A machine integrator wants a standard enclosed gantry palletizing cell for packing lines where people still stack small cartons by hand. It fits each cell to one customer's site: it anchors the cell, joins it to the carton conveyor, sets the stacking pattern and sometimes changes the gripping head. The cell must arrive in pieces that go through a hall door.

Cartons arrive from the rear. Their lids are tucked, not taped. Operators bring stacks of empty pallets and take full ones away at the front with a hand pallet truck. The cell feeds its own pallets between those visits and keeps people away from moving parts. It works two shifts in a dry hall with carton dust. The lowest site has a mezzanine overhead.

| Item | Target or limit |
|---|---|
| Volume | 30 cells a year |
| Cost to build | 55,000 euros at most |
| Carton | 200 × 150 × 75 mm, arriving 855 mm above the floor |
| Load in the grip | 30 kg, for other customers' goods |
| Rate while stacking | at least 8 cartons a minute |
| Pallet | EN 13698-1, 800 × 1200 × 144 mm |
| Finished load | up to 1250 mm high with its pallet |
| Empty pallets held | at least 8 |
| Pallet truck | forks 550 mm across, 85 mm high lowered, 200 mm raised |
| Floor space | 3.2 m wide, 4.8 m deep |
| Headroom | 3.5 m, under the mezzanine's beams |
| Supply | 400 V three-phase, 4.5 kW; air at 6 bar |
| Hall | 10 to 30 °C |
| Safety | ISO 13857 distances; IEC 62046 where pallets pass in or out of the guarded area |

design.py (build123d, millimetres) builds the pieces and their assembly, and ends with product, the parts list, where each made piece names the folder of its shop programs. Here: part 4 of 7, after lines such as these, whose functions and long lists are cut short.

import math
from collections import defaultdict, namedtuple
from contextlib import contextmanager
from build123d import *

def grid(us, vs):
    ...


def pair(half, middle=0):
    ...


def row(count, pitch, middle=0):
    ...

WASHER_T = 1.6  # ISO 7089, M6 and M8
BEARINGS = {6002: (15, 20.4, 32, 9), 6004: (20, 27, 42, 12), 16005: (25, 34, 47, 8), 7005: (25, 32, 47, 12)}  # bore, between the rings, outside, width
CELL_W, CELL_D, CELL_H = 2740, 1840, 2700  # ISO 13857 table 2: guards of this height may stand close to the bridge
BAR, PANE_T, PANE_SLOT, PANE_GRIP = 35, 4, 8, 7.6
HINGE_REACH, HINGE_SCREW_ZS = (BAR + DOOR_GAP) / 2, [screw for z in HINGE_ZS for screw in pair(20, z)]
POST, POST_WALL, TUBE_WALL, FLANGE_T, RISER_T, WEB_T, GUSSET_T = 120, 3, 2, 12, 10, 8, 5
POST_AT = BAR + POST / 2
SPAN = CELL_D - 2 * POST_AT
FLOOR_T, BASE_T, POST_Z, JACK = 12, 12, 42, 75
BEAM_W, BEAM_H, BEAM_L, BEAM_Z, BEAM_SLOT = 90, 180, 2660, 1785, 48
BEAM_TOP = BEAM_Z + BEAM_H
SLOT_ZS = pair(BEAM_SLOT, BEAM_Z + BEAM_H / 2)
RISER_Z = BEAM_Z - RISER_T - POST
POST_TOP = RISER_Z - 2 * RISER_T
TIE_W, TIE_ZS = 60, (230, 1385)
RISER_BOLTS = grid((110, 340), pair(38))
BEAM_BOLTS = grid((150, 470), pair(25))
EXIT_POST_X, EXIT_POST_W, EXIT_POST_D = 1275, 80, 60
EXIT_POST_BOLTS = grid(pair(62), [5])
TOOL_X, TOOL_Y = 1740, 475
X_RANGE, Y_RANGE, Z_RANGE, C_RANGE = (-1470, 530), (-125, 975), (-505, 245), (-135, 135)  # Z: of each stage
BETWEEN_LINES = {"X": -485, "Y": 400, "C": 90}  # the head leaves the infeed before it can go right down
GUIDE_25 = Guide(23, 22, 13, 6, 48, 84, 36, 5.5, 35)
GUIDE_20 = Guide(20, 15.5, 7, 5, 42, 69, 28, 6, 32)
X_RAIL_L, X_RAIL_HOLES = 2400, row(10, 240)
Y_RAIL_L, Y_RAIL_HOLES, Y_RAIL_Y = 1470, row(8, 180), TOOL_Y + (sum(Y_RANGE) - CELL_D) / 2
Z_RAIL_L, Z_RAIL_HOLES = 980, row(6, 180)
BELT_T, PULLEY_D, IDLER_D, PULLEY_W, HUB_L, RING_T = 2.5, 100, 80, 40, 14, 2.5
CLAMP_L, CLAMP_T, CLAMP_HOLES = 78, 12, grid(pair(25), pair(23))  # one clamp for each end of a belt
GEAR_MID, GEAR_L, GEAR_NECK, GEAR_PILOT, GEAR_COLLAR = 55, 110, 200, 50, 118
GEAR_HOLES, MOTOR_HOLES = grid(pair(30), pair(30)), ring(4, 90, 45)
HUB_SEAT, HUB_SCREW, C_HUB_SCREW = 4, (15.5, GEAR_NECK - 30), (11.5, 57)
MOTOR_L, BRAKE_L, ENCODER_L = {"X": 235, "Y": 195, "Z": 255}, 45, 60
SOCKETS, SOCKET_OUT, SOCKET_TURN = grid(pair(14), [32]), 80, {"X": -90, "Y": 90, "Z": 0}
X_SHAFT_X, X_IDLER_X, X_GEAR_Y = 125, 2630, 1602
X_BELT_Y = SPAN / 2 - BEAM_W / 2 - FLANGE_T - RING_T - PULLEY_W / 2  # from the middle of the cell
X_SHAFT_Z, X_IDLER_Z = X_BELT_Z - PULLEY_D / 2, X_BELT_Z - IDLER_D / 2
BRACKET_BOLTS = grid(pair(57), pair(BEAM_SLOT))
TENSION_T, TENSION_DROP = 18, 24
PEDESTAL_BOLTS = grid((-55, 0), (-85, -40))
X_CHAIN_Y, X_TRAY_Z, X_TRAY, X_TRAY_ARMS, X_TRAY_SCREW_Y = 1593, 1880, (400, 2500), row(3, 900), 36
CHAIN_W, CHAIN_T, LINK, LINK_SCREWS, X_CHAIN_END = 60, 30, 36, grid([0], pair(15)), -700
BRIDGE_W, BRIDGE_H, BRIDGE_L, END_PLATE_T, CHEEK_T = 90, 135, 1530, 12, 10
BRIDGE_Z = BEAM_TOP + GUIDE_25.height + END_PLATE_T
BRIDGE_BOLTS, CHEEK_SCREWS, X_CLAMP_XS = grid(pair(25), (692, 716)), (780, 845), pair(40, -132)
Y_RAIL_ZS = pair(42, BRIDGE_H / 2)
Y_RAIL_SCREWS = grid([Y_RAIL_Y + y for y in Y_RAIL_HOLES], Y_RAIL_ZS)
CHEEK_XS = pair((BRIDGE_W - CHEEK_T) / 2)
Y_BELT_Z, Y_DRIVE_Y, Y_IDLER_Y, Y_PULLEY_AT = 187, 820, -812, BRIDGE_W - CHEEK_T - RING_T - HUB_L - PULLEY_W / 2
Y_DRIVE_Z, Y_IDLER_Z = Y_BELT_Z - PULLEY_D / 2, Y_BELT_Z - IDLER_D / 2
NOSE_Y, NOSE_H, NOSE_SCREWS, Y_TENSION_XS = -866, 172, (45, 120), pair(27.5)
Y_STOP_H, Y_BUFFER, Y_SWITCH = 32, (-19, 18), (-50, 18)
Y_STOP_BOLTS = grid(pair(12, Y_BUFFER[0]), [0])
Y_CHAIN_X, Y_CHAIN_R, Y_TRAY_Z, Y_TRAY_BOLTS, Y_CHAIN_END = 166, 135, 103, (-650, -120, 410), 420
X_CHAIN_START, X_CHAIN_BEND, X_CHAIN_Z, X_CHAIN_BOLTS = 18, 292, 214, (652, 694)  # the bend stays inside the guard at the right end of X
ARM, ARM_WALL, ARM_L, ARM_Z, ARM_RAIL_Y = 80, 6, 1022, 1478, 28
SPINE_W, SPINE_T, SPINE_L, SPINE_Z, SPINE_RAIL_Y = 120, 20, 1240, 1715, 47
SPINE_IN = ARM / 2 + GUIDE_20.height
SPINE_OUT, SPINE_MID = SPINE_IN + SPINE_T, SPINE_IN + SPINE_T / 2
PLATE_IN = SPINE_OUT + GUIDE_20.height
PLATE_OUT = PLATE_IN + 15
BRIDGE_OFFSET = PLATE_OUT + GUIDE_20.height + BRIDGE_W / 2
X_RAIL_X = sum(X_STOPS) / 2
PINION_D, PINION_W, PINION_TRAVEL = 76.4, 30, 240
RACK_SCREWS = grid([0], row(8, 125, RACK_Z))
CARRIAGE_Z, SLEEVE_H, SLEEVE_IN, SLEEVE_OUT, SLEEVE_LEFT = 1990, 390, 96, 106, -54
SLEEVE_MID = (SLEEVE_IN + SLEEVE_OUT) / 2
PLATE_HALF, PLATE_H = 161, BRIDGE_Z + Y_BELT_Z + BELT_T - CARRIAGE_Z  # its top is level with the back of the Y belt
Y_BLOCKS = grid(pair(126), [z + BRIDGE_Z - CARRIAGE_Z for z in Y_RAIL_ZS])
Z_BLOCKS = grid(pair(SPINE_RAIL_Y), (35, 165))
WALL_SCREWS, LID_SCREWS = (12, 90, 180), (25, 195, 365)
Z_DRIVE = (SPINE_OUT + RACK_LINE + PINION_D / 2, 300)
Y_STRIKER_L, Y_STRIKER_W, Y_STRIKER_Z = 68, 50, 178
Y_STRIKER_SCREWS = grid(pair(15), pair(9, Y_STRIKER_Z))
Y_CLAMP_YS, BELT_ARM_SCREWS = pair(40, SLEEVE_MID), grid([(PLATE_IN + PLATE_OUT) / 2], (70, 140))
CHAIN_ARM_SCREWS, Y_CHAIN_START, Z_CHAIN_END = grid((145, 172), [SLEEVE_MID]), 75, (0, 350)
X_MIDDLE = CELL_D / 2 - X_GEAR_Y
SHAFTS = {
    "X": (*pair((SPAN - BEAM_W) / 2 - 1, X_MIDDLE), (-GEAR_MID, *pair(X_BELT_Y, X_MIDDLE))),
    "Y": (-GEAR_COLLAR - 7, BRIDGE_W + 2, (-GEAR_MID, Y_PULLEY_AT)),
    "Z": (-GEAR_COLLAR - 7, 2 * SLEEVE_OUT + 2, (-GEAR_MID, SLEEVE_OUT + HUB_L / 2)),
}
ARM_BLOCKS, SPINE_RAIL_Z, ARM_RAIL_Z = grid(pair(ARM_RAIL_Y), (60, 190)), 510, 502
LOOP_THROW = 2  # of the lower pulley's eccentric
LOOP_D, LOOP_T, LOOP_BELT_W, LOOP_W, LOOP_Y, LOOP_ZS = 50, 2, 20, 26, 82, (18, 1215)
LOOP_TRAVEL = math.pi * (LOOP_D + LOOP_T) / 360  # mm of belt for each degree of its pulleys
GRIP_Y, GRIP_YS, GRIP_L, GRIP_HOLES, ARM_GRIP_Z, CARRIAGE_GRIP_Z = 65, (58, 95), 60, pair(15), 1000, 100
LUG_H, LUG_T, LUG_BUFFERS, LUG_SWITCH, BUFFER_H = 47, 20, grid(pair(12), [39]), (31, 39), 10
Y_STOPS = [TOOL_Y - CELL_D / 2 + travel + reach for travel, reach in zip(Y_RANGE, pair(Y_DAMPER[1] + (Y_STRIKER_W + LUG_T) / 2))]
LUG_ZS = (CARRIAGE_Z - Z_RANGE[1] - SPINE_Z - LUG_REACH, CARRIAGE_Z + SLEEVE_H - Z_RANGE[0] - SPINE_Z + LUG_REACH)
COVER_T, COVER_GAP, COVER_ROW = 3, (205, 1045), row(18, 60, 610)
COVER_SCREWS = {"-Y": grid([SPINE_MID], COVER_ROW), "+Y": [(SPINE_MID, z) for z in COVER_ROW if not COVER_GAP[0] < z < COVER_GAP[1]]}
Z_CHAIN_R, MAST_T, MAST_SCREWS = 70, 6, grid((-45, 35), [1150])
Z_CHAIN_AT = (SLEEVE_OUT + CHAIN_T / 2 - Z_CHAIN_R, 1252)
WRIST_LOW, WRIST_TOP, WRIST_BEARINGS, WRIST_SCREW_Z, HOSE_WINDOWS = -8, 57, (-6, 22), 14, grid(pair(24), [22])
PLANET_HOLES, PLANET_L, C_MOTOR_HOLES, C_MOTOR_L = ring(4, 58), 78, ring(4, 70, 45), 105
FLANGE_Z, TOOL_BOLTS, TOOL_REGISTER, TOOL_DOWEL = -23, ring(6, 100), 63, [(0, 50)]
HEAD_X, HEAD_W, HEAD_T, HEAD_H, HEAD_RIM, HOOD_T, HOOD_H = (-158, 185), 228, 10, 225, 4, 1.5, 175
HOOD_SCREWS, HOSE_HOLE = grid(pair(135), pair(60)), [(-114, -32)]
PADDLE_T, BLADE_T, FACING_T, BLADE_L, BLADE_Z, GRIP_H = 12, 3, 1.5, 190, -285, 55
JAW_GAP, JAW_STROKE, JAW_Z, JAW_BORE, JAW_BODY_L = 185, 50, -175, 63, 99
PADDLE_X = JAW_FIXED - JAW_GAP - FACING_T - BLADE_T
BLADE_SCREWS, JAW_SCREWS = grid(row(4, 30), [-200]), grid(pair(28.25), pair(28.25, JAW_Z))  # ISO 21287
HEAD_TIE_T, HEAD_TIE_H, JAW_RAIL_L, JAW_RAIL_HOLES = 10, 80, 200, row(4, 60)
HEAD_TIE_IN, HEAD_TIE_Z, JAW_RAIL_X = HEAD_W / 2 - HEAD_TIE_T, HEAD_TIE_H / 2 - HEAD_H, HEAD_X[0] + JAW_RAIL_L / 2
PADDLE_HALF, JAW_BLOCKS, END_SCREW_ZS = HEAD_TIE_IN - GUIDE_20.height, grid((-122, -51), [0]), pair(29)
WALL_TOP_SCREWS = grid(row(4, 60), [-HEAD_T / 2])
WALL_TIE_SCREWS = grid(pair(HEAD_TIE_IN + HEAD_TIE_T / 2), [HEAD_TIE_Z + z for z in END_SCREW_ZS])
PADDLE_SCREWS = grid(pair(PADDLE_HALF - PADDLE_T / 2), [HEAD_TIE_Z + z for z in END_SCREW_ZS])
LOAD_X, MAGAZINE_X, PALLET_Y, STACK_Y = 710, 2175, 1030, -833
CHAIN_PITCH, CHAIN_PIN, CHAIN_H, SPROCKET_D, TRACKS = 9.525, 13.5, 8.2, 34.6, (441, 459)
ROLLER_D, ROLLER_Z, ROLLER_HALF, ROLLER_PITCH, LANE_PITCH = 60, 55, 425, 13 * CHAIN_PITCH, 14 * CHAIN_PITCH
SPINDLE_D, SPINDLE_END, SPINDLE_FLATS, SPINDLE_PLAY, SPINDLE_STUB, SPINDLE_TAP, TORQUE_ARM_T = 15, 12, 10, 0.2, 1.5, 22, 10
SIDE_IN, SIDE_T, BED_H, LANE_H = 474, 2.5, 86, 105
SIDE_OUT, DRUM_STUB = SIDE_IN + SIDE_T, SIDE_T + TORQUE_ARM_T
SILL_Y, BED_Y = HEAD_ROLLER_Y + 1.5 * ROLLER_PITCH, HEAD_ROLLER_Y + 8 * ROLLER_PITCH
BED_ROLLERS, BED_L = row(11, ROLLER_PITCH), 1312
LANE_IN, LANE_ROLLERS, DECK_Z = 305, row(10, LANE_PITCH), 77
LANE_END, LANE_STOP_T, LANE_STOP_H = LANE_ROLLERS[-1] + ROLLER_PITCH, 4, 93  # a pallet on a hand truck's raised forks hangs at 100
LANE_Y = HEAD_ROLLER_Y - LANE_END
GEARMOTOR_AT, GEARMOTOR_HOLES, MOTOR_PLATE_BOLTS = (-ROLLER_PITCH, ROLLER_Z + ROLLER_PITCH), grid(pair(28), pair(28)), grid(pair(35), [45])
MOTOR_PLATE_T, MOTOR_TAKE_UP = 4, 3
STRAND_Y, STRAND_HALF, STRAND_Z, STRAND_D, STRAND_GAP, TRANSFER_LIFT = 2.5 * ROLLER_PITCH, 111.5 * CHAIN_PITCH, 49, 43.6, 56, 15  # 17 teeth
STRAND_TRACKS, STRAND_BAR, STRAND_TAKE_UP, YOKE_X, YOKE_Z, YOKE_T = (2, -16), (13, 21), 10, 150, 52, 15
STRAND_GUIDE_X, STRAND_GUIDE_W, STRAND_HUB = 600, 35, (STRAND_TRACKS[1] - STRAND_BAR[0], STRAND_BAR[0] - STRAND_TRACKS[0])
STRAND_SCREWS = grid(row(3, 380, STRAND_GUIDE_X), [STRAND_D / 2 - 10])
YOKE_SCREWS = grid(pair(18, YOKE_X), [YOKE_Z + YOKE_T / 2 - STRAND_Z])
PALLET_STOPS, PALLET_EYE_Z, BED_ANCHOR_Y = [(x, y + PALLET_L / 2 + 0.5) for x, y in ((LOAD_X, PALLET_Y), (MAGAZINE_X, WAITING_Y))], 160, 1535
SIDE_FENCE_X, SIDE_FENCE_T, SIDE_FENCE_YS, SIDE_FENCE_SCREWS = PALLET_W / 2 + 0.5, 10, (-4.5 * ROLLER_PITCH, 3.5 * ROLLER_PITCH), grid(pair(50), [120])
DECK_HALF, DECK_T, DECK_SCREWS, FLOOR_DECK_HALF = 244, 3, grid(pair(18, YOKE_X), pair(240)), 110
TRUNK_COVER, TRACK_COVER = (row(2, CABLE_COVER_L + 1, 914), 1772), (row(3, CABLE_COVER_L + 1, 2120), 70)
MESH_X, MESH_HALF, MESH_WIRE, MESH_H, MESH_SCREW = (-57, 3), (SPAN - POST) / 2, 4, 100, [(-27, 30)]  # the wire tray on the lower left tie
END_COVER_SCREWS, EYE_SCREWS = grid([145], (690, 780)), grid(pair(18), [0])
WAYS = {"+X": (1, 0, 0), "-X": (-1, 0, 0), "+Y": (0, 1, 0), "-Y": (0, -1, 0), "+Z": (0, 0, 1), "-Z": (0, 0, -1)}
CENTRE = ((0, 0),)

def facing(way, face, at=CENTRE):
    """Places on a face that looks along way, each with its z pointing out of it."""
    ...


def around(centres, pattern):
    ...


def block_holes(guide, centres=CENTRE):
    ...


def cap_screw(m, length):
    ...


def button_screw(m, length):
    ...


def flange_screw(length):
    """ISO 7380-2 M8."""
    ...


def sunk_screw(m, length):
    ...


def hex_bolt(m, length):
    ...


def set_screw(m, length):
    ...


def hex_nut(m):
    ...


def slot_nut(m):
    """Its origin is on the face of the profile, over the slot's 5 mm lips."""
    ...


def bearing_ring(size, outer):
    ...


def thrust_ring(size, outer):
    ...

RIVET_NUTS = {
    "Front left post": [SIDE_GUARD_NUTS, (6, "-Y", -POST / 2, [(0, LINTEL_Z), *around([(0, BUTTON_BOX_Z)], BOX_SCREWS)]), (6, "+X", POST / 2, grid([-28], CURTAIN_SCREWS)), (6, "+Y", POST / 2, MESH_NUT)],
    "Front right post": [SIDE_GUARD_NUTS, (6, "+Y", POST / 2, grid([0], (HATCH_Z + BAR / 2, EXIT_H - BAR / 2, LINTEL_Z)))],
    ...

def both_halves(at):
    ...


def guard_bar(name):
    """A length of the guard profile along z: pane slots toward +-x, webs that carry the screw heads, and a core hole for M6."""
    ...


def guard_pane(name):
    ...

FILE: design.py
def make_magazine_guard_cross_rail():
    return guard_bar("Magazine guard cross rail")


def make_magazine_guard_pane():
    return guard_pane("Magazine guard pane")


def make_magazine_guard_pane_b():
    return guard_pane("Magazine guard pane B")


# ---------------------------------------------------------------- fasteners and bearings


def make_bolt_m8x70():
    return hex_bolt(8, 70)


def make_bolt_m10x25():
    return hex_bolt(10, 25)


def make_bolt_m10x40():
    return hex_bolt(10, 40)


def make_bolt_m12x40():
    return hex_bolt(12, 40)


def make_button_screw_m5x12():
    return button_screw(5, 12)


def make_button_screw_m5x16():
    return button_screw(5, 16)


def make_button_screw_m6x10():
    return button_screw(6, 10)


def make_button_screw_m6x12():
    return button_screw(6, 12)


def make_button_screw_m6x16():
    return button_screw(6, 16)


def make_button_screw_m6x25():
    return button_screw(6, 25)


def make_button_screw_m6x45():
    return button_screw(6, 45)


def make_button_screw_m6x50():
    return button_screw(6, 50)


def make_button_screw_m8x14():
    return button_screw(8, 14)


def make_button_screw_m8x25():
    return button_screw(8, 25)


def make_flange_screw_m8x16():
    return flange_screw(16)


def make_countersunk_screw_m5x12():
    return sunk_screw(5, 12)


def make_countersunk_screw_m6x25():
    return sunk_screw(6, 25)


def make_countersunk_screw_m8x20():
    return sunk_screw(8, 20)


def make_screw_m4x12():
    return cap_screw(4, 12)


def make_screw_m4x16():
    return cap_screw(4, 16)


def make_screw_m5x16():
    return cap_screw(5, 16)


def make_screw_m5x20():
    return cap_screw(5, 20)


def make_screw_m5x35():
    return cap_screw(5, 35)


def make_screw_m6x20():
    return cap_screw(6, 20)


def make_screw_m6x25():
    return cap_screw(6, 25)


def make_screw_m6x30():
    return cap_screw(6, 30)


def make_screw_m6x35():
    return cap_screw(6, 35)


def make_screw_m6x60():
    return cap_screw(6, 60)


def make_screw_m8x16():
    return cap_screw(8, 16)


def make_screw_m8x20():
    return cap_screw(8, 20)


def make_screw_m8x25():
    return cap_screw(8, 25)


def make_screw_m8x30():
    return cap_screw(8, 30)


def make_screw_m8x45():
    return cap_screw(8, 45)


def make_screw_m8x50():
    return cap_screw(8, 50)


def make_screw_m8x60():
    return cap_screw(8, 60)


def make_screw_m8x80():
    return cap_screw(8, 80)


def make_screw_m10x55():
    return cap_screw(10, 55)


def make_set_screw_m6x10():
    return set_screw(6, 10)


def make_nut_m6():
    return hex_nut(6)


def make_nut_m8():
    return hex_nut(8)


def make_nut_m16():
    return hex_nut(16)


def make_slot_nut_m6():
    return slot_nut(6)


def make_slot_nut_m8():
    return slot_nut(8)


def make_bearing_6002_inner_ring():
    return bearing_ring(6002, outer=False)


def make_bearing_6002_outer_ring():
    return bearing_ring(6002, outer=True)


def make_bearing_6004_inner_ring():
    return bearing_ring(6004, outer=False)


def make_bearing_6004_outer_ring():
    return bearing_ring(6004, outer=True)


def make_bearing_16005_inner_ring():
    return thrust_ring(16005, outer=False)


def make_bearing_16005_outer_ring():
    return thrust_ring(16005, outer=True)


# ---------------------------------------------------------------- putting it together
# The fit_ functions go through the assembly step by step, and note each copy's place, body, joins and way in.

PLACES, BODIES = defaultdict(list), defaultdict(list, frame=[])
JOINS, JOINTS, COUPLES, LOOPS, DRIVES, STOPS, ANCHORED = [], [], [], [], [], [], []
STEPS = [[]]  # the order, and above it the groups that are being built aside
DATUMS = [(Location(), "frame")]  # the coordinates and the body that places refer to
HERE = Location()
UNNUTTED = []  # copies that still wait for their rivet nuts


@contextmanager
def datum(place=HERE, body=None):
    DATUMS.append((DATUMS[-1][0] * place, body or DATUMS[-1][1]))
    yield
    DATUMS.pop()


def world_point(p):
    return [round(v, 3) for v in (DATUMS[-1][0] * Pos(p)).position]


def world_way(way):
    origin = DATUMS[-1][0]
    return [round(v, 6) for v in (origin * Pos(WAYS[way] if isinstance(way, str) else way)).position - origin.position]


def copy_of(piece, place=HERE, body=None):
    PLACES[piece].append(DATUMS[-1][0] * place)
    name = f"{piece}-{len(PLACES[piece])}"
    BODIES[body or DATUMS[-1][1]].append(name)
    if piece in RIVET_NUTS:
        UNNUTTED.append(name)
    return name


def put(names, way="+Z", travel=200, then=None):
    """then: a second move on the way out."""
    route = {"path": [[travel * v for v in world_way(way)], world_way(then)]} if then else {"from": world_way(way), "travel": travel}
    STEPS[-1].append({"put": names, **route})
    return names

def fit(piece, place=HERE, way="+Z", travel=200, body=None, then=None):
    return put([copy_of(piece, place, body)], way, travel, then)[0]


def fit_all(piece, places, way="+Z", travel=200):
    return put([copy_of(piece, place) for place in places], way, travel)


def fit_unit(parts, place=HERE, way="+Z", travel=200):
    """parts: the pieces of one bought unit, each with its body."""
    return put([copy_of(piece, place, body) for piece, body in parts.items()], way, travel)


def thread_on(piece, place=HERE):
    name = copy_of(piece, place)
    STEPS[-1].append({"put": [name], "in_place": "threaded"})
    return name


def screw(piece, way, face, at=CENTRE, then=None):
    return put([copy_of(piece, place) for place in facing(way, face, at)], way, int(piece.rpartition("x")[2]) + 2, then)


def screw_on_washer(piece, way, face, at):
    fit_all("Washer M6", facing(way, face, at), way, 10)
    screw(piece, way, face + sum(WAYS[way]) * WASHER_T, at)


@contextmanager
def group(name, way="+Z", travel=300, then=None):
    STEPS.append([])
    yield
    steps = STEPS.pop()
    STEPS[-1].append({"group": name, "steps": steps})
    put(["@" + name], way, travel, then)


def join(how, name, *others):
    JOINS.extend([name, other, how] for other in others)
    return name


def place_of(name):
    piece, _, number = name.rpartition("-")
    return DATUMS[-1][0].inverse() * PLACES[piece][int(number) - 1]


def on_copy(name):
    """The datum of a copy that is in place."""
    return datum(place_of(name))


def set_rivet_nuts():
    while UNNUTTED:
        host = UNNUTTED.pop(0)
        with on_copy(host):
            for m, way, face, at in RIVET_NUTS[host.rpartition("-")[0]]:
                join("crimp", host, *fit_all(f"Rivet nut M{m}", facing(way, face, at), way, 20))


def joint(kind, name, at, way, on=None, **more):
    JOINTS.append({"name": name, "type": kind, "on": on or DATUMS[-1][1], "moves": more.pop("moves", name), "at": world_point(at), "axis": world_way(way), **more})
    return name


def belted(follows, drive, between, belt, **more):
    COUPLES.append({"follows": follows, "drive": drive, "between": between, "belt": belt, **more})


def drive(name, by, rated, peak, speed, **more):
    DRIVES.append({"joint": name, "by": by, "rated": rated, "peak": peak, "speed": speed, **more})


def fit_bearing(size, place, way, inner, outer, travel=30):
    return fit_unit({f"Bearing {size} inner ring": inner, f"Bearing {size} outer ring": outer}, place, way, travel)


def fit_wheel(piece, name, size, width, axle, entry="-Z"):
    """A wheel along z on two bearings. The first is pressed on to the axle by its inner ring, from the end entry, and then into the wheel by its outer ring.
    The second is pressed home by both rings at once, with wheel and axle on the anvil, so that no force goes through the balls."""
    wheel = fit(piece, body=joint("hinge", name, (0, 0, 0), "+Z"))
    with group(f"{name} axle and bearing", "-Z", 100):
        shaft = fit(axle)
        first = fit_bearing(size, Pos(0, 0, -width / 2), entry, None, name, 50)
    inner, outer = zip(first, fit_bearing(size, Pos(0, 0, width / 2 - BEARINGS[size][3]), "+Z", None, name, 50))
    join("press", shaft, *inner)
    return join("press", wheel, *outer)


def fit_servo(axis, ratio):
    """Reducer and motor, built aside and put on the face y = 0. Gives the motor's stator and rotor."""
    shaft = joint("hinge", f"{axis} shaft", (0, 0, 0), "+Y")
    rotor = joint("hinge", f"{axis} rotor", (0, -GEAR_MID, GEAR_NECK), "+Z")
    reducer, braked = "Z reducer" if axis == "Z" else "Reducer", axis == "Z"
    with group(f"{axis} drive", "-Y", 60):
        _, output, pinion = fit_unit({f"{reducer} housing": None, f"{reducer} output": shaft, f"{reducer} input": rotor})
        with datum(Pos(0, -GEAR_MID, GEAR_NECK)):
            motor = [copy_of(f"{axis} motor stator"), copy_of(f"{axis} motor rotor", body=rotor)]
            tail = [copy_of(f"{axis} encoder", Pos(0, 0, MOTOR_L[axis] + braked * BRAKE_L) * Rot(0, 0, SOCKET_TURN[axis]))]
            put(motor + tail + ([copy_of("Z brake", Pos(0, 0, MOTOR_L[axis]))] if braked else []), "+Z", 60)
            screw("Screw M6x20", "+Z", 10, MOTOR_HOLES)
        with datum(body=rotor):
            screw("Screw M5x16", "+Y", HUB_SEAT - GEAR_MID, [HUB_SCREW])
    join("clamp", pinion, motor[1])  # the reducer's slit input hub
    COUPLES.append({"follows": rotor, "drive": shaft, "ratio": ratio, "between": [pinion, output], "unit": True})
    return motor


def fit_shaft(axis, piece, way, travel):
    with datum(body=f"{axis} shaft"), group(f"keyed {axis} shaft", way, travel):
        shaft = fit(piece)
        fit_all("Key", [Pos(0, y, 0) for y in SHAFTS[axis][2]], "+Z", 20)
    return shaft


def fit_shaft_bearing(axis, shaft, hub, seat):
    """On a shaft along +y: the spacer from y = hub, and the bearing, pressed on by its inner ring to y = seat. Its plate slides on afterward."""
    fit("Z shaft spacer" if axis == "Z" else "Support ring", facing("+Y", hub)[0], "+Y", 100, f"{axis} shaft")
    inner, _ = fit_bearing(16005, facing("+Y", seat)[0], "+Y", f"{axis} shaft", None)
    join("press", inner, shaft)


def roller(piece, name, place, middle=0):
    """The copies of a roller and of its spindle."""
    with datum(place):
        joint("hinge", name, (middle, 0, 0), "+X")
        return [copy_of(piece, body=name), copy_of(piece + (" stator" if piece.endswith("drum") else " spindle"))]


def fit_rollers(piece, label, ys, z, way):
    """Gives each roller's copy by the name of its joint."""
    rollers = {f"{label} {k + 1}": roller(piece, f"{label} {k + 1}", Pos(0, y, z)) for k, y in enumerate(ys)}
    for parts in rollers.values():
        put(parts, way, 80)
    return {name: parts[0] for name, parts in rollers.items()}


def chain_up(rollers, first, chain):
    for name, shell in rollers.items():
        if name != first:
            belted(name, first, [shell, rollers[first]], chain)


def link_rollers(rollers, driven, loops):
    """A loop of chain from each roller to the next. rollers: from front to rear. loops: the piece and the track of each."""
    names = list(rollers)
    source = names.index(driven)
    for k in sorted(range(len(loops)), key=lambda k: abs(k + 0.5 - source)):
        piece, track = loops[k]
        _, y, z = place_of(rollers[names[k]]).position
        near, far = names[k : k + 2][:: 1 if k >= source else -1]
        belted(far, near, [rollers[far], rollers[near]], thread_on(piece, Pos(track, y, z)))


def staggered(piece, rollers, driven, tracks):
    """Loops on the inner and outer track by turns. The motor's chain takes the driven roller's outer one, so the loop behind it changes sides."""
    source = list(rollers).index(driven)
    return [(piece, tracks[(k - source + 1) % 2] * (-1 if k == source else 1)) for k in range(len(rollers) - 1)]


def screw_spindles(way, face, ys, z=ROLLER_Z, under=0):
    """face: how far the side frame's outside is from the middle. under: the thickness of a bracket that the screws hold too."""
    piece = "Flange screw M8x16" if under == 0 else "Screw M8x20" if under < TORQUE_ARM_T else "Button screw M8x25"
    screw(piece, way, sum(WAYS[way]) * (face + under), grid(ys, [z]))


def fit_torque_arms(face, y, z, turn=0):
    """On both ends of the drum at y. They point to the rear, or turned, to the front."""
    for way in ("+X", "-X"):
        fit("Torque arm", Pos(sum(WAYS[way]) * (face + TORQUE_ARM_T / 2), y, z) * Rot(0, 0, turn), way, 30)
        screw_spindles(way, face, [y - ROLLER_PITCH if turn else y + ROLLER_PITCH], z, TORQUE_ARM_T)


def fit_side(piece, turn, y=0):
    with datum(Pos(0, y, 0) * Rot(0, 0, turn)):
        ANCHORED.append(fit(piece, Pos(SIDE_IN, 0, 0), "+X", 80))


def fit_bed(label, outer_side, turn, first):
    """A bed of eleven rollers, not yet screwed. turn: 0 if its outer side is on the right."""
    inward = "+X" if turn else "-X"
    fit_side(outer_side, turn)
    rollers = fit_rollers(first, f"{label} front roller", BED_ROLLERS[:1], ROLLER_Z, inward)
    rollers |= fit_rollers("Pallet roller", f"{label} roller", BED_ROLLERS[1:], ROLLER_Z, inward)
    fit_side("Bed middle side", 180 - turn)
    for y in (BED_ROLLERS[1], BED_ROLLERS[-2]):
        fit_side("Bed end side", 180 - turn, y)
    return rollers


def fit_lane_stop(label, side):
    over = Rot(90 - 90 * side, 0, 0)
    with datum(Pos(SIDE_OUT, -side * LANE_END, 0)), group(label, "-Y" if side > 0 else "+Y"):
        sole = fit("End stop sole", Pos(0, 0, LANE_STOP_T / 2) * over)
        for piece, top in (("Lane end stop", LANE_STOP_H), ("Lane end cap", DECK_Z)):
            join("weld", fit(piece, Pos(0, 0, (LANE_STOP_T + top) / 2) * over), sole)
    ANCHORED.append(sole)


def fit_lanes(label, head_piece):
    """Two lanes of short rollers, chained to the long roller that joins their rear ends."""
    head, lanes, drum = f"{label} head roller", {}, head_piece == "Pallet drum"
    with datum(Pos(0, LANE_Y, 0)), group(f"{label} lanes"):
        for side, hand in ((1, "right"), (-1, "left")):
            with datum(Rot(0, 0, 90 - 90 * side)), group(f"{label} {hand} lane", "+X", 100):
                fit("Lane deck", Pos(LANE_IN, 0, 0))
                lanes[side] = []
                for k, y in enumerate(LANE_ROLLERS):
                    name = f"{label} {hand} roller {k + 1}"
                    parts = roller("Lane roller", name, Pos(LANE_IN, y, ROLLER_Z), 80)
                    lanes[side].append((name, put(parts, "+X", 3, (0, 0, -100))[0]))
                screw_spindles("-X", -LANE_IN, LANE_ROLLERS)
                fit_side("Lane side", 0)
                screw_spindles("+X", SIDE_OUT, LANE_ROLLERS[::side][: -1 if drum else None])
                fit_lane_stop(f"{label} {hand} stop", side)
            if side > 0:
                shell = put(roller(head_piece, head, Pos(0, LANE_END, ROLLER_Z)), "-X", 80)[0]
        if drum:
            fit_torque_arms(SIDE_OUT, LANE_END, ROLLER_Z, 180)
        for side, way in ((1, "+X"), (-1, "-X")):
            if not drum:
                screw_spindles(way, SIDE_OUT, [LANE_END])
            pieces = ["Lane chain"] * (len(LANE_ROLLERS) - 1) + ["Load bed chain"]
            link_rollers(dict([*lanes[side][::side], (head, shell)]), head, [(piece, side * TRACKS[k % 2]) for k, piece in enumerate(pieces)])
    return {head: shell}


def fit_gearmotor(name, plate_t):
    """On the face x = 0, screwed from behind its plate."""
    motor = fit_unit({"Gearmotor": None, "Gearmotor shaft": joint("hinge", name, (0, 0, 0), "+X")}, HERE, "+X", 60)
    screw("Button screw M6x16", "-X", -plate_t, GEARMOTOR_HOLES)
    drive(name, motor, 24, 45, 384)
    return motor[1]


def fit_side_fence():
    back, eye = SIDE_FENCE_X + SIDE_FENCE_T, [(0, PALLET_EYE_Z)]
    for k, y in enumerate(SIDE_FENCE_YS):
        with datum(Pos(0, y, 0)):
            with group(f"fence bracket {k + 1}", "+X", 100):
                fit("Side fence bracket")
                fit_all("Photo eye", facing("+X", back + 4, eye), "+X")
                screw("Button screw M5x12", "-X", back, around(eye, EYE_SCREWS))
            screw_spindles("+X", SIDE_OUT, pair(ROLLER_PITCH / 2), under=4)
    fit("Side fence", way="-X", travel=50)
    screw("Button screw M6x12", "+X", back + 4, around(grid(SIDE_FENCE_YS, [0]), SIDE_FENCE_SCREWS))


def fit_load_line():
    with datum(Pos(LOAD_X, 0, 0)):
        with datum(Pos(0, BED_Y, 0)), group("load bed"):
            bed = fit_bed("load", "Bed drive side", 180, "Pallet roller")
            screw_spindles("+X", SIDE_OUT, BED_ROLLERS)
            with datum(Rot(0, 0, 180)):
                screw_spindles("+X", SIDE_OUT, [y for y in BED_ROLLERS if all(abs(y - bracket) > ROLLER_PITCH for bracket in SIDE_FENCE_YS)])
                fit_side_fence()
            with datum(Rot(0, 0, 180) * Pos(SIDE_OUT, GEARMOTOR_AT[0], 0)):
                set_rivet_nuts()
                fit("Gearmotor plate", way="+X")
                screw("Button screw M6x16", "+X", MOTOR_PLATE_T, MOTOR_PLATE_BOLTS)
                with datum(Pos(MOTOR_PLATE_T, 0, GEARMOTOR_AT[1])):
                    sprocket = fit_gearmotor("outfeed", MOTOR_PLATE_T)
                driven = f"load roller {BED_ROLLERS.index(-GEARMOTOR_AT[0])}"
                belted(driven, "outfeed", [bed[driven], sprocket], thread_on("Bed motor chain", Pos(TRACKS[1] - SIDE_OUT, 0, ROLLER_Z)))
        with datum(Pos(0, SILL_Y, 0)), group("sill"):
            fit_side("Sill side", 0)
            sill = fit_rollers("Pallet roller", "sill roller", row(2, ROLLER_PITCH), ROLLER_Z, "-X")
            fit_side("Sill side", 180)
            for way in ("+X", "-X"):
                screw_spindles(way, SIDE_OUT, row(2, ROLLER_PITCH))
        ANCHORED.extend(fit_all("Tread bar", [Pos(0, y, 0) for y in row(3, ROLLER_PITCH, SILL_Y)]))
        rollers = fit_lanes("outfeed", "Pallet roller") | sill | bed
        link_rollers(rollers, driven, staggered("Load bed chain", rollers, driven, [-x for x in TRACKS]))


def fit_magazine_line():
    with datum(Pos(MAGAZINE_X, 0, 0)):
        with datum(Pos(0, BED_Y, 0)), group("waiting bed"):
            rollers = fit_bed("waiting", "Bed side", 0, "Pallet drum")
            for way in ("+X", "-X"):
                screw_spindles(way, SIDE_OUT, BED_ROLLERS[2:])
            fit_torque_arms(SIDE_OUT, BED_ROLLERS[0], ROLLER_Z)
            link_rollers(rollers, "waiting front roller 1", [("Load bed chain", TRACKS[k % 2]) for k in range(len(rollers) - 1)])
        fit_lanes("magazine", "Pallet drum")
    for k, name in enumerate(("waiting front roller 1", "magazine head roller")):
        drive(name, [f"Pallet drum stator-{k + 1}", f"Pallet drum-{k + 1}"], 14, 25, 384)


def fit_strand(label, drum):
    """A bar with two guides and two idlers, and a chain from the drum to each idler."""
    inner, outer = STRAND_BAR
    with group(label, "+Y", 60):
        fit("Strand bar")
        fit_all("Chain guide", [Pos(x, 0, 0) for x in pair(STRAND_GUIDE_X)], "-Y")
        fit_all("Washer M6", facing("-Y", inner - STRAND_GUIDE_W, both_halves(STRAND_SCREWS)), "-Y", 10)
        screw("Button screw M6x45", "-Y", inner - STRAND_GUIDE_W - WASHER_T, both_halves(STRAND_SCREWS))
    screw("Screw M6x20", "+Y", outer, both_halves(YOKE_SCREWS))
    for k, (x, track) in enumerate(zip(pair(STRAND_HALF), STRAND_TRACKS)):
        name = joint("hinge", f"{label} idler {k + 1}", (x, track, 0), "+Y")
        _, idler = fit_unit({"Transfer idler hub": None, "Transfer idler": name}, Pos(x, track, 0) * Rot(0, 0, 180 * k), "-Y")
        screw("Screw M8x25", "+Y", outer, [(x, 0)])
        belted(name, "transfer", [idler, drum], thread_on("Transfer chain", Pos(min(x, 0), track, 0)))


def fit_transfer():
    """Two chain strands that rise between the rollers, and carry the waiting pallet to the left"""
    with datum(Pos((LOAD_X + MAGAZINE_X) / 2, BED_Y, 0)):
        lift = joint("slide", "transfer lift", (0, 0, 30), "+Z", range=[0, TRANSFER_LIFT])
        rams = [fit_unit({"Transfer cylinder": None, "Transfer piston": lift}, Pos(x, 0, 0)) for x in pair(YOKE_X)]
        ANCHORED.extend(ram[0] for ram in rams)
        drive(lift, rams[0], 3700, 3700, 50)
        with datum(body=lift):
            with group("transfer"):
                fit_all("Transfer yoke", [Pos(x, 0, YOKE_Z) for x in pair(YOKE_X)])
                drum = put(roller("Transfer drum", "transfer", Pos(0, 0, STRAND_Z) * Rot(0, 0, 90)))
                for turn, label in ((0, "rear strand"), (180, "front strand")):
                    with datum(Rot(0, 0, turn) * Pos(0, STRAND_Y, STRAND_Z)):
                        fit_strand(label, drum[0])
            screw("Countersunk screw M6x25", "+Z", YOKE_Z + YOKE_T, grid(pair(YOKE_X), pair(25)))
            for turn in (0, 180):
                with datum(Rot(0, 0, turn) * Pos(0, 0, YOKE_Z + YOKE_T)):
                    fit("Transfer deck")
                    screw("Button screw M5x12", "+Z", DECK_T, DECK_SCREWS)
        drive("transfer", drum[::-1], 9, 16, 460)
        ANCHORED.extend(fit_all("Floor deck", [Pos(0, y, 0) for y in pair(STRAND_Y + 35 + FLOOR_DECK_HALF)]))


def fit_pallet_stops():
    ANCHORED.append(fit("Bed anchor plate", Pos(0, BED_ANCHOR_Y, 0), "-X"))
    for k, at in enumerate(PALLET_STOPS):
        with datum(Pos(*at)), group(f"pallet stop {k + 1}"):
            ANCHORED.append(fit("Pallet stop"))
            fit("Photo eye", facing("+Y", 4, [(0, PALLET_EYE_Z)])[0], "+Y")
            screw("Countersunk screw M5x12", "-Y", 0, around([(0, PALLET_EYE_Z)], EYE_SCREWS))


def fit_cable_covers():
    ANCHORED.append(fit("Gangway cover"))
    ANCHORED.extend(fit_all("Cable cover", [Pos(x, y, 0) for xs, y in (TRUNK_COVER, TRACK_COVER) for x in xs]))


def fit_side_frame(hand, posts):
    """Two welded pieces, MIG fillets: the posts with their ties, and the riser that is bolted on top."""
    ys = pair(SPAN / 2)
    ANCHORED.extend(fit("Long floor plate" if piece == "Front right post" else "Floor plate", Pos(0, y, 0), "-X", 300) for piece, y in zip(posts, ys))
    with group(f"{hand} side frame", "+Z", 500):
        ties = fit_all("Side tie", [Pos((TIE_W - POST) / 2, 0, z) for z in TIE_ZS])
        for piece, y, way in zip(posts, ys, ("-Y", "+Y")):
            column = join("weld", fit(piece, Pos(0, y, 0), way), *ties)
            join("weld", fit("Base plate", Pos(0, y, POST_Z), "-Z"), column)
            top = join("weld", fit("Post flange", Pos(0, y, POST_TOP)), column)
            join("weld", fit("Post gusset", Pos(POST / 2, y, POST_TOP), "+X", 400), column, top)
        set_rivet_nuts()
    screw("Bolt M10x40", "+Z", POST_Z, around(grid([0], ys), [(-JACK, -JACK), (JACK, JACK)]))
    screw("Bolt M12x40", "+Z", FLOOR_T + 40, around(grid([0], ys), [(-JACK, JACK), (JACK, -JACK)]))
    with group(f"{hand} riser"):
        tie = fit("Riser tie", Pos(0, 0, RISER_Z + POST / 2))
        for y, way in zip(ys, ("-Y", "+Y")):
            join("weld", fit("Riser cap", Pos(0, y + math.copysign(POST - POST_WALL, y) / 2, RISER_Z + POST / 2), way), tie)
            web = join("weld", fit("Riser web", Pos(POST / 2, y, RISER_Z), "+X"), tie)
            join("weld", fit("Riser lower flange", Pos(0, y, RISER_Z - RISER_T), "-Z"), tie, web)
            join("weld", fit("Riser upper flange", Pos(0, y, RISER_Z + POST)), tie, web)
        set_rivet_nuts()
    screw("Bolt M10x25", "+Z", RISER_Z, around(grid([0], ys), RISER_BOLTS), (450, 0, 0))


def fit_frame():
    sides = {"left": Pos(POST_AT, CELL_D / 2, 0), "right": Pos(CELL_W - POST_AT, CELL_D / 2, 0) * Rot(0, 0, 180)}
    for (hand, place), posts in zip(sides.items(), (("Front left post", "Rear left post"), ("Rear right post", "Front right post"))):
        with datum(place):
            fit_side_frame(hand, posts)
    with datum(sides["left"] * Pos(0, 0, TIE_ZS[0] + POST / 2)):
        fit("Wire tray")
        for way, side in (("+Y", -1), ("-Y", 1)):
            screw("Button screw M6x16", way, side * (MESH_HALF - 2), MESH_SCREW)
    exit_post = Pos(EXIT_POST_X, BAR + EXIT_POST_D / 2, 0)
    with datum(exit_post), group("exit post"):
        ANCHORED.append(fit("Exit post plate"))
        join("weld", fit("Exit post"), ANCHORED[-1], fit("Exit post plate", Pos(0, 0, BEAM_Z - WEB_T)))
        set_rivet_nuts()
    fit_all("X beam", [Pos(CELL_W / 2, y, BEAM_Z + BEAM_H / 2) for y in pair(SPAN / 2, CELL_D / 2)])
    for place in sides.values():
        with datum(place):
            screw("Screw M8x20", "-Z", BEAM_Z - RISER_T, around(grid([0], pair(SPAN / 2)), BEAM_BOLTS), (450, 0, 0))
    with datum(exit_post):
        screw("Screw M8x20", "-Z", BEAM_Z - WEB_T, EXIT_POST_BOLTS)


def slot_nuts(piece, way, face, at, along, travel):
    """They are slid in from the end of the profile."""
    return fit_all(piece, facing(way, face, at), along, travel)


def fit_x_drive():
    """Rails, cross shaft and idlers. Gives the motor, and the pulley and idler of the front and of the rear belt."""
    inner, middle, idlers = (SPAN - BEAM_W) / 2, BEAM_Z + BEAM_H / 2, []
    sides = ((-1, "+Y", "front"), (1, "-Y", "rear"))
    with datum(Pos(0, CELL_D / 2, 0)):
        for side, inward, label in sides:
            fit("X rail", Pos(X_RAIL_X, side * SPAN / 2, BEAM_TOP))
            screw("Screw M6x25", "+Z", BEAM_TOP + GUIDE_25.seat, [(X_RAIL_X + x, side * SPAN / 2) for x in X_RAIL_HOLES])
            tension = (X_IDLER_X - 68 - 22, SLOT_ZS[0])
            bolts = around([(X_IDLER_X, middle)], BRACKET_BOLTS)
            slot_nuts("Slot nut M8", inward, side * inner, around([(X_SHAFT_X, middle)], BRACKET_BOLTS), "-X", 200)
            tray = [(sum(X_TRAY) / 2 + x, SLOT_ZS[0]) for x in X_TRAY_ARMS if side > 0]
            slot_nuts("Slot nut M8", inward, side * inner, [*tray, tension, *bolts], "+X", 2300)
            fit("Idler bracket", Pos(X_IDLER_X, side * (inner - FLANGE_T / 2), middle))
            screw("Button screw M8x25", inward, side * (inner - FLANGE_T), bolts)
            fit("Tension block", Pos(tension[0], side * (inner - TENSION_T / 2), tension[1]), inward)
            screw("Screw M8x30", inward, side * (inner - TENSION_T), [tension])
            with group(f"{label} tension screw", "-X", 75):
                jack = [(side * (inner - TENSION_T / 2), tension[1] - TENSION_DROP)]
                screw("Bolt M8x70", "-X", X_IDLER_X - 68 - 70, jack)
                fit_all("Nut M8", facing("-X", tension[0] - 12.5, jack), "+X", 50)
            with datum(facing(inward, side * X_BELT_Y, [(X_IDLER_X, X_IDLER_Z)])[0]):
                fit("Idler washer", Pos(0, 0, -PULLEY_W / 2 - RING_T))
                with group(f"{label} X idler", "+Z", 100):
                    idlers.append(fit_wheel("Idler", f"{label} X idler", 6004, PULLEY_W, "Idler axle"))
                fit("Idler washer", Pos(0, 0, PULLEY_W / 2))
                screw("Screw M10x55", "+Z", PULLEY_W / 2 + RING_T)
    with datum(Pos(X_SHAFT_X, X_GEAR_Y, X_SHAFT_Z)):
        with group("cross shaft"):
            fit("X drive pedestal")
            motor = fit_servo("X", 10)
            screw("Screw M8x20", "+Y", 6, GEAR_HOLES)
            shaft, pulleys = fit_shaft("X", "Cross shaft", "-Y", 300), []
            with datum(body="X shaft"):
                screw("Set screw M6x10", "+X", 22.5, [(-GEAR_COLLAR, 0)])
            for side, _, label in sides:
                with datum(Pos(0, X_MIDDLE, 0) * Rot(0, 0, 90 + 90 * side)):
                    with datum(Pos(0, -X_BELT_Y, 0), "X shaft"):
                        pulleys.append(fit("Pulley 32", way="-Y"))
                        screw("Set screw M6x10", "+X", 22.5, [((PULLEY_W + HUB_L) / 2, 0)])
                    with datum(Rot(0, 0, 180)):
                        fit_shaft_bearing("X", shaft, X_BELT_Y + PULLEY_W / 2, inner - FLANGE_T)
                    fit("Shaft bracket", Pos(0, FLANGE_T / 2 - inner, middle - X_SHAFT_Z), "-Y", 50)
        screw("Screw M8x20", "+Z", BEAM_Z - RISER_T + 6 - X_SHAFT_Z, PEDESTAL_BOLTS)
        for side, inward, _ in sides:
            for bolts in (BRACKET_BOLTS[:2], BRACKET_BOLTS[2:]):
                screw("Button screw M8x25", inward, X_MIDDLE + side * (inner - FLANGE_T), around([(0, middle - X_SHAFT_Z)], bolts), (bolts[0][0], 0, 0))
    return motor, pulleys, idlers


def fit_wrist():
    with group("wrist", "-Z", 330):
        housing = fit("Wrist housing")
        joint("hinge", "C", (0, 0, 0), "+Z", moves="head", range=C_RANGE)
        for z, way in zip(WRIST_BEARINGS, ("-Z", "+Z")):
            join("press", housing, fit_unit({"Wrist bearing inner ring": "head", "Wrist bearing outer ring": None}, Pos(0, 0, z), way, 60)[1])
        fit("Wrist spindle", way="-Z", body="head")
        fit("Spindle locknut", Pos(0, 0, WRIST_BEARINGS[1] + 12), body="head")
        rotor = joint("hinge", "C rotor", (0, 0, WRIST_TOP + PLANET_L), "+Z")
        _, output, sun = fit_unit({"C reducer housing": None, "C reducer output": "head", "C reducer input": rotor}, Pos(0, 0, WRIST_TOP))
        screw("Screw M4x16", "+Z", WRIST_TOP + 6, PLANET_HOLES)
        with datum(Pos(0, 0, WRIST_TOP + PLANET_L)):
            motor = [copy_of("C motor stator"), copy_of("C motor rotor", body=rotor)]
            put([*motor, copy_of("C encoder", Pos(0, 0, C_MOTOR_L))])
            screw("Screw M4x16", "+Z", 10, C_MOTOR_HOLES)
        with datum(Pos(0, 0, WRIST_TOP), rotor):
            screw("Screw M4x12", "+Y", HUB_SEAT, [C_HUB_SCREW])
    for way in ("+X", "-X", "+Y", "-Y"):
        screw("Button screw M6x16", way, sum(WAYS[way]) * ARM / 2, [(0, WRIST_SCREW_Z)])
    join("clamp", sun, motor[1])  # the reducer's slit input hub
    COUPLES.append({"follows": rotor, "drive": "C", "ratio": 50, "between": [sun, output], "unit": True})
    drive("C", motor, 28, 50, 180)


def fit_overtravel(way, at, through=LUG_T, piece="Overtravel sensor"):
    """A sensor through a stop, set between its two nuts."""
    with datum(facing(way, sum(WAYS[way]) * through / 2, [at])[0]):
        fit(piece, travel=through + 20)
        fit("Sensor nut", travel=20)
        fit("Sensor nut", facing("-Z", -through)[0], "-Z", 20)


def fit_lug(way):
    """A stop lug on the face y = 0, with its buffers and sensor looking along way. Gives a buffer."""
    face = sum(WAYS[way]) * LUG_T / 2
    with group(f"stop lug {len(PLACES['Stop lug']) + 1}", "+Y", 60):
        fit("Stop lug")
        buffer = fit_all("Small buffer", facing(way, face, LUG_BUFFERS), way, 20)[0]
        fit_overtravel(way, LUG_SWITCH)
    screw("Screw M8x60", "+Y", LUG_H)
    return buffer


def fit_z_rails(x, y, z):
    fit_all("Z rail", [Pos(x, side, z) * Rot(0, 90, 0) for side in pair(y)], "+X")
    screw("Screw M5x16", "+X", x + GUIDE_20.seat, grid(pair(y), [z + hole for hole in Z_RAIL_HOLES]))


def fit_column():
    """Both stages, from the spine's lower end. Gives the upper pulley and the belt of the telescope."""
    fit("Spine")
    fit_all("Guide block 20", [Pos(ARM / 2, y, z) * Rot(0, 90, 0) for y, z in ARM_BLOCKS], "-X")
    screw("Screw M5x20", "+X", SPINE_OUT - 6, block_holes(GUIDE_20, ARM_BLOCKS))
    fit_z_rails(SPINE_OUT, SPINE_RAIL_Y, SPINE_RAIL_Z)
    fit("Z rack", Pos(SPINE_OUT, 0, 0), "+X")
    screw("Screw M8x30", "-X", SPINE_IN, RACK_SCREWS)
    fit("Chain mast", Pos(SPINE_IN, 0, 0), "-X")
    screw("Screw M6x20", "-X", SPINE_IN - MAST_T, MAST_SCREWS)
    with datum(facing("+X", Z_CHAIN_END[0], [Z_CHAIN_AT])[0]):
        fit_unit({"Chain wheel axle": None, "Chain wheel": joint("hinge", "chain wheel", (0, 0, 0), "+Z")}, HERE, "-Z")
    screw("Screw M8x20", "+X", SPINE_IN, [Z_CHAIN_AT])
    joint("slide", "telescope", (SPINE_IN - 20, 0, 125), "+Z", moves="second stage", range=Z_RANGE)
    with datum(Pos(0, 0, ARM_Z - SPINE_Z), "second stage"):
        with group("second stage", "-Z", 900):
            fit("Second stage")
            fit_wrist()
            with datum(Pos(0, ARM_WALL - ARM / 2, ARM_L - LINK / 2) * Rot(-90, 0, 90)):
                fit("Chain end link", Pos(0, 0, CHAIN_T / 2), "-X", 60)
                screw("Button screw M6x12", "-Z", -ARM_WALL, LINK_SCREWS)
            fit_z_rails(ARM / 2, ARM_RAIL_Y, ARM_RAIL_Z)
        with datum(Pos(0, 0, ARM_GRIP_Z)):
            heel = SPINE_MID - LOOP_D / 2 - LOOP_T
            fit("Grip angle", way="+Y")
            screw("Button screw M6x12", "+Y", ARM / 2 + 5, grid([20], GRIP_HOLES))
            grip = fit("Belt grip", Pos(heel, LOOP_Y, 0), "+Y")
            screw("Button screw M5x16", "-X", heel - 5, grid([GRIP_Y], GRIP_HOLES))
    fit("Column cover", way="-X")
    for way, at in COVER_SCREWS.items():
        screw("Button screw M5x12", way, sum(WAYS[way]) * (SPINE_W / 2 + COVER_T), at)
    lower, upper, pulleys = "lower telescope pulley", "upper telescope pulley", {}
    places = facing("+Y", LOOP_Y, grid([SPINE_MID], LOOP_ZS))
    with datum(places[0]):
        with group(lower, "+Z", 60):
            pulleys[lower] = fit_wheel("Telescope pulley", lower, 6002, LOOP_W, "Eccentric axle", entry="+Z")
        screw("Screw M8x50", "+Z", LOOP_W / 2, [(LOOP_THROW, 0)])
    with datum(places[1]):
        fit("Telescope spacer", Pos(0, 0, SPINE_W / 2 - LOOP_Y))
        with group(upper, "+Z", 60):
            pulleys[upper] = fit_wheel("Telescope pulley", upper, 6002, LOOP_W, "Telescope axle")
        fit("Washer M10", Pos(0, 0, LOOP_W / 2))
        screw("Screw M10x55", "+Z", LOOP_W / 2 + 2)
    belt = thread_on("Telescope belt", Pos(SPINE_MID, LOOP_Y, 0))
    chain_up(pulleys, upper, belt)
    belted("telescope", upper, [grip, pulleys[upper]], belt, ratio=LOOP_TRAVEL)
    return pulleys[upper], belt


def fit_carriage():
    """The carriage with its column, sleeve and Z drive."""
    fit("Carriage plate")
    fit_all("Guide block 20", facing("-X", PLATE_OUT + GUIDE_20.height, Y_BLOCKS), "+X")
    screw("Screw M5x16", "-X", PLATE_IN + 6, block_holes(GUIDE_20, Y_BLOCKS))
    fit_all("Guide block 20", [Pos(SPINE_OUT, y, z) * Rot(0, 90, 0) for y, z in Z_BLOCKS], "-X")
    screw("Screw M5x20", "+X", PLATE_OUT, block_holes(GUIDE_20, Z_BLOCKS))
    fit("Y striker", Pos(PLATE_OUT, 0, 0), "+X")
    screw("Screw M8x80", "+X", PLATE_OUT + Y_STRIKER_L, Y_STRIKER_SCREWS)
    with group("front wall", "-Y", 250):
        wall = fit("Sleeve front wall", Pos(0, -SLEEVE_MID, 0))
        with datum(Pos(Z_DRIVE[0], -SLEEVE_OUT, Z_DRIVE[1])):
            motor = fit_servo("Z", 20)
            screw("Screw M8x25", "+Y", CHEEK_T, GEAR_HOLES)
            shaft = fit_shaft("Z", "Z shaft", "+Y", 400)
            with datum(body="Z shaft"):
                pinion = fit("Z pinion", Pos(0, SLEEVE_OUT, 0), "+Y")
                screw("Set screw M6x10", "+X", 22.5, grid((-GEAR_COLLAR, SLEEVE_OUT + (PINION_W + HUB_L) / 2), [0]))
            fit_shaft_bearing("Z", shaft, SLEEVE_OUT + PINION_W / 2 + HUB_L, SLEEVE_OUT + SLEEVE_IN)
    screw("Screw M6x30", "+X", PLATE_OUT, grid([-SLEEVE_MID], WALL_SCREWS))
    joint("slide", "Z", (SPINE_OUT + 10, 0, 100), "+Z", moves="first stage", range=Z_RANGE, after=BETWEEN_LINES)
    spine = Pos(0, 0, SPINE_Z - CARRIAGE_Z)
    with datum(spine, "first stage"), group("column", "-Z", 1200):
        sheave, belt = fit_column()
    with datum(Pos(0, 0, CARRIAGE_GRIP_Z)):
        fit("Grip packer", way="+Y")
        grip = fit("Belt grip", Pos(SPINE_MID + LOOP_D / 2 + LOOP_T, LOOP_Y, 0) * Rot(0, 180, 0), "-X", 3, then=(0, 80, 0))
        screw("Screw M5x35", "+X", PLATE_OUT, grid([GRIP_Y], GRIP_HOLES))
    belted("upper telescope pulley", "Z", [sheave, grip], belt, ratio=1 / LOOP_TRAVEL)
    COUPLES.append({"follows": "Z shaft", "drive": "Z", "ratio": 360 / PINION_TRAVEL, "between": [pinion, "Z rack-1"], "unit": True})
    with group("rear wall", "+Y", 100):
        fit("Sleeve rear wall", Pos(0, SLEEVE_MID, 0))
        with datum(Pos(Z_CHAIN_END[0], SLEEVE_OUT, Z_CHAIN_END[1]) * Rot(-90, 0, -90)):
            fit("Z cable chain", Pos(0, 0, CHAIN_T / 2))
            screw("Button screw M6x16", "-Z", -CHEEK_T, LINK_SCREWS)
    screw("Screw M6x30", "+X", PLATE_OUT, grid([SLEEVE_MID], WALL_SCREWS))
    fit("Sleeve lid", Pos(SLEEVE_LEFT, 0, 0), "-X")
    screw("Screw M5x16", "-X", SLEEVE_LEFT - 6, grid(pair(SLEEVE_MID), LID_SCREWS))
    with datum(spine, "first stage"):
        for z, way, end in zip(LUG_ZS, ("+Z", "-Z"), Z_RANGE[::-1]):
            with datum(Pos(SPINE_MID, -SPINE_W / 2, z) * Rot(0, 0, 180)):
                STOPS.append({"joint": "Z", "at": end, "between": [fit_lug(way), wall]})
    drive("Z", motor, 2300, 6000, 500, brake=True)  # on the first stage; the tool goes twice as fast

def fit_bridge():
    """The bridge, with the carriage slid on before its ends are closed."""
    left, right, ends = -BRIDGE_W / 2, BRIDGE_W / 2, (-1, 1)
    carriage = Pos(-BRIDGE_OFFSET, TOOL_Y - CELL_D / 2, CARRIAGE_Z - BRIDGE_Z)
    fit("Bridge beam")
    fit_all("Y rail", facing("-X", left, grid([Y_RAIL_Y], Y_RAIL_ZS)), "-X")
    screw("Screw M5x16", "-X", left - GUIDE_20.seat, Y_RAIL_SCREWS)
    slot_nuts("Slot nut M8", "+X", right, grid(Y_TRAY_BOLTS + X_CHAIN_BOLTS, [BRIDGE_H / 2]), "+Y", BRIDGE_L)
    joint("slide", "Y", (left - 10, carriage.position.Y, BRIDGE_H / 2), "+Y", moves="carriage", range=Y_RANGE)
    with datum(carriage, "carriage"), group("carriage", "-Y", 600):
        fit_carriage()
    for y, way, end in zip(Y_STOPS, ("+Y", "-Y"), Y_RANGE):
        with datum(Pos(0, y, BRIDGE_H)):
            with group(f"Y stop {len(PLACES['Y stop']) + 1}", "+X", 120):
                fit("Y stop")
                fit_overtravel(way, Y_SWITCH)
                buffer = fit_all("Y buffer", facing(way, sum(WAYS[way]) * LUG_T / 2, [Y_BUFFER]), way, 20)[0]
            screw("Screw M8x45", "+Z", Y_STOP_H, Y_STOP_BOLTS)
        STOPS.append({"joint": "Y", "at": end, "between": [buffer, "Y striker-1"]})
    fit_all("Bridge end plate", [Pos(0, 0, -END_PLATE_T / 2) * Rot(turn, 0, 0) for turn in (180, 0)], "-Z", 50)
    screw("Screw M8x25", "-Z", -END_PLATE_T, [(x, side * y) for side in ends for x, y in BRIDGE_BOLTS])
    with group("Y idler box", "-Y"):
        fit("Idler cheek", Pos(CHEEK_XS[0], 0, 0))
        with datum(facing("+X", 0, [(Y_IDLER_Y, Y_IDLER_Z)])[0]), group("Y idler"):
            idler = fit_wheel("Idler", "Y idler", 6004, PULLEY_W, "Y idler axle")
            for way in ("+Z", "-Z"):
                fit_all("Y idler spacer", facing(way, sum(WAYS[way]) * PULLEY_W / 2), way, 40)
        fit("Idler cheek", Pos(CHEEK_XS[1], 0, 0), "+X")
        fit("Bridge nose", Pos(0, NOSE_Y, 0), "-Y")
        screw("Screw M5x20", "-Y", NOSE_Y - CHEEK_T, grid(CHEEK_XS, NOSE_SCREWS))
        screw("Bolt M8x70", "-Y", NOSE_Y - CHEEK_T, grid(Y_TENSION_XS, [Y_IDLER_Z]))
    screw("Screw M6x25", "-Z", -END_PLATE_T, grid(CHEEK_XS, [-y for y in CHEEK_SCREWS]))
    with group("Y drive box", "+Y"):
        fit("Y reducer cheek", Pos(CHEEK_XS[0], 0, 0))
        with datum(Pos(left, Y_DRIVE_Y, Y_DRIVE_Z) * Rot(0, 0, -90)):
            motor = fit_servo("Y", 10)
            screw("Screw M8x25", "+Y", CHEEK_T, GEAR_HOLES)
            shaft = fit_shaft("Y", "Y shaft", "+Y", 250)
            with datum(body="Y shaft"):
                pulley = fit("Pulley 32", Pos(0, Y_PULLEY_AT, 0), "+Y")
                screw("Set screw M6x10", "+X", 22.5, grid((-GEAR_COLLAR, Y_PULLEY_AT + (PULLEY_W + HUB_L) / 2), [0]))
            fit_shaft_bearing("Y", shaft, Y_PULLEY_AT + PULLEY_W / 2 + HUB_L, BRIDGE_W - CHEEK_T)
        fit("Y bearing cheek", Pos(CHEEK_XS[1], 0, 0), "+X", 50)
    screw("Screw M6x25", "-Z", -END_PLATE_T, grid(CHEEK_XS, CHEEK_SCREWS))
    belt = thread_on("Y belt")
    fit("Y chain tray", way="+X")
    screw("Button screw M8x14", "+X", right + 2, grid(Y_TRAY_BOLTS, [BRIDGE_H / 2]))
    with datum(Pos(Y_CHAIN_X, Y_CHAIN_END, Y_TRAY_Z) * Rot(0, 0, 90)):
        fit("Chain end link", Pos(0, 0, CHAIN_T / 2))
        screw("Button screw M6x10", "-Z", -2, LINK_SCREWS)
    fit("X chain bracket", way="+X")
    screw("Screw M8x16", "+X", right + 4, grid(X_CHAIN_BOLTS, [BRIDGE_H / 2]))
    with datum(Pos(X_CHAIN_START, X_CHAIN_Y - CELL_D / 2, X_CHAIN_Z)):
        fit("X cable chain", Pos(0, 0, CHAIN_T / 2))
        screw("Button screw M6x10", "-Z", -4, LINK_SCREWS)
    with datum(carriage, "carriage"):
        fit("Y belt arm", Pos(0, 0, PLATE_H), "+Y", 100)
        screw("Screw M8x25", "+Z", PLATE_H + CHEEK_T, BELT_ARM_SCREWS)
        for y in Y_CLAMP_YS:
            with datum(Pos(BRIDGE_OFFSET, y, PLATE_H) * Rot(0, 0, 90)):
                clamp = fit("Y belt clamp", Rot(180, 0, 0), "-Z", 3, then=(0, -80, 0))
                screw("Screw M6x20", "+Z", CHEEK_T, CLAMP_HOLES)
        fit("Y chain arm", Pos(0, 0, SLEEVE_H))
        screw("Screw M6x20", "+Z", SLEEVE_H + 6, CHAIN_ARM_SCREWS)
        with datum(Pos(BRIDGE_OFFSET + Y_CHAIN_X, Y_CHAIN_START, SLEEVE_H + 6) * Rot(0, 0, -90)):
            fit("Y cable chain", Pos(0, 0, CHAIN_T / 2))
            screw("Button screw M6x12", "-Z", -6, LINK_SCREWS)
    belted("Y shaft", "Y", [pulley, clamp], belt, ratio=-360 / 320)
    belted("Y idler", "Y shaft", [idler, pulley], belt)
    drive("Y", motor, 440, 1300, 1200)


def fit_blade(label):
    """On the face x = 0."""
    with group(label, "+X", 60):
        join("glue", fit("Paddle blade"), fit("Paddle facing", way="+X"))
    screw("Button screw M6x12", "+X", BLADE_T, BLADE_SCREWS)


def fit_head():
    with group("head", "-Z", 60):
        plate = fit("Head plate")
        join("press", fit("Tool dowel", Pos(*TOOL_DOWEL[0], -HEAD_T)), plate)
        fit("Head hood", travel=300)
        screw("Button screw M6x10", "+Z", HOOD_T, HOOD_SCREWS)
    screw("Countersunk screw M8x20", "-Z", -HEAD_T, TOOL_BOLTS, (0, 0, -HOOD_H))
    jaw = joint("slide", "paddle", (PADDLE_X, 0, JAW_Z), "+X", range=[0, JAW_STROKE])
    sides, walls = ((1, "+Y", "-Y"), (-1, "-Y", "+Y")), {"-X": HEAD_X[0] - PADDLE_T, "+X": HEAD_X[1] + PADDLE_T}
    with group("clamp", "-Z", 240):
        with datum(body=jaw):
            fit("Paddle", Pos(PADDLE_X, 0, 0))
            for side, outward, inward in sides:
                with datum(Pos(0, 0, HEAD_TIE_Z)), group(f"paddle block {outward}", "-X", 60):
                    fit("Paddle block", Pos(0, side * (PADDLE_HALF - PADDLE_T / 2), 0))
                    fit_all("Guide block 20", facing(inward, side * HEAD_TIE_IN, JAW_BLOCKS), outward)
                    screw("Screw M5x20", inward, side * (PADDLE_HALF - PADDLE_T), block_holes(GUIDE_20, JAW_BLOCKS))
            screw("Button screw M6x25", "+X", PADDLE_X, PADDLE_SCREWS)
            with datum(Pos(PADDLE_X, 0, 0)):
                fit_blade("moving blade")
        for side, outward, inward in sides:
            with datum(Pos(0, 0, HEAD_TIE_Z)), group(f"head tie {outward}", "-X", 400):
                fit("Head tie", Pos(0, side * (HEAD_TIE_IN + HEAD_TIE_T / 2), 0))
                fit_all("Clamp rail", facing(inward, side * HEAD_TIE_IN, [(JAW_RAIL_X, 0)]), inward)
                screw("Screw M5x16", inward, side * (HEAD_TIE_IN - GUIDE_20.seat), [(JAW_RAIL_X + x, 0) for x in JAW_RAIL_HOLES])
        with group("clamp cylinder", "-X", 200):
            fit("Cylinder wall", Pos(HEAD_X[0], 0, 0) * Rot(0, 0, 180))
            ram = fit_unit({"Clamp cylinder": None, "Clamp piston": jaw}, way="+X")
            screw("Countersunk screw M8x20", "-X", walls["-X"], JAW_SCREWS)
        screw("Button screw M6x25", "-X", walls["-X"], WALL_TIE_SCREWS)
        with datum(body=jaw):
            screw("Bolt M10x25", "+X", PADDLE_X, [(0, JAW_Z)])
        with datum(Pos(HEAD_X[1], 0, 0)), group("fixed paddle", "+X", 60):
            fit("Fixed paddle")
            with datum(Rot(0, 0, 180)):
                fit_blade("fixed blade")
        screw("Button screw M6x25", "+X", walls["+X"], WALL_TIE_SCREWS)
    for way, face in walls.items():
        screw("Button screw M6x25", way, face, WALL_TOP_SCREWS)
    drive(jaw, ram, 1400, 1400, 200)  # at 4.5 bar; its regulator is set lower for light cartons
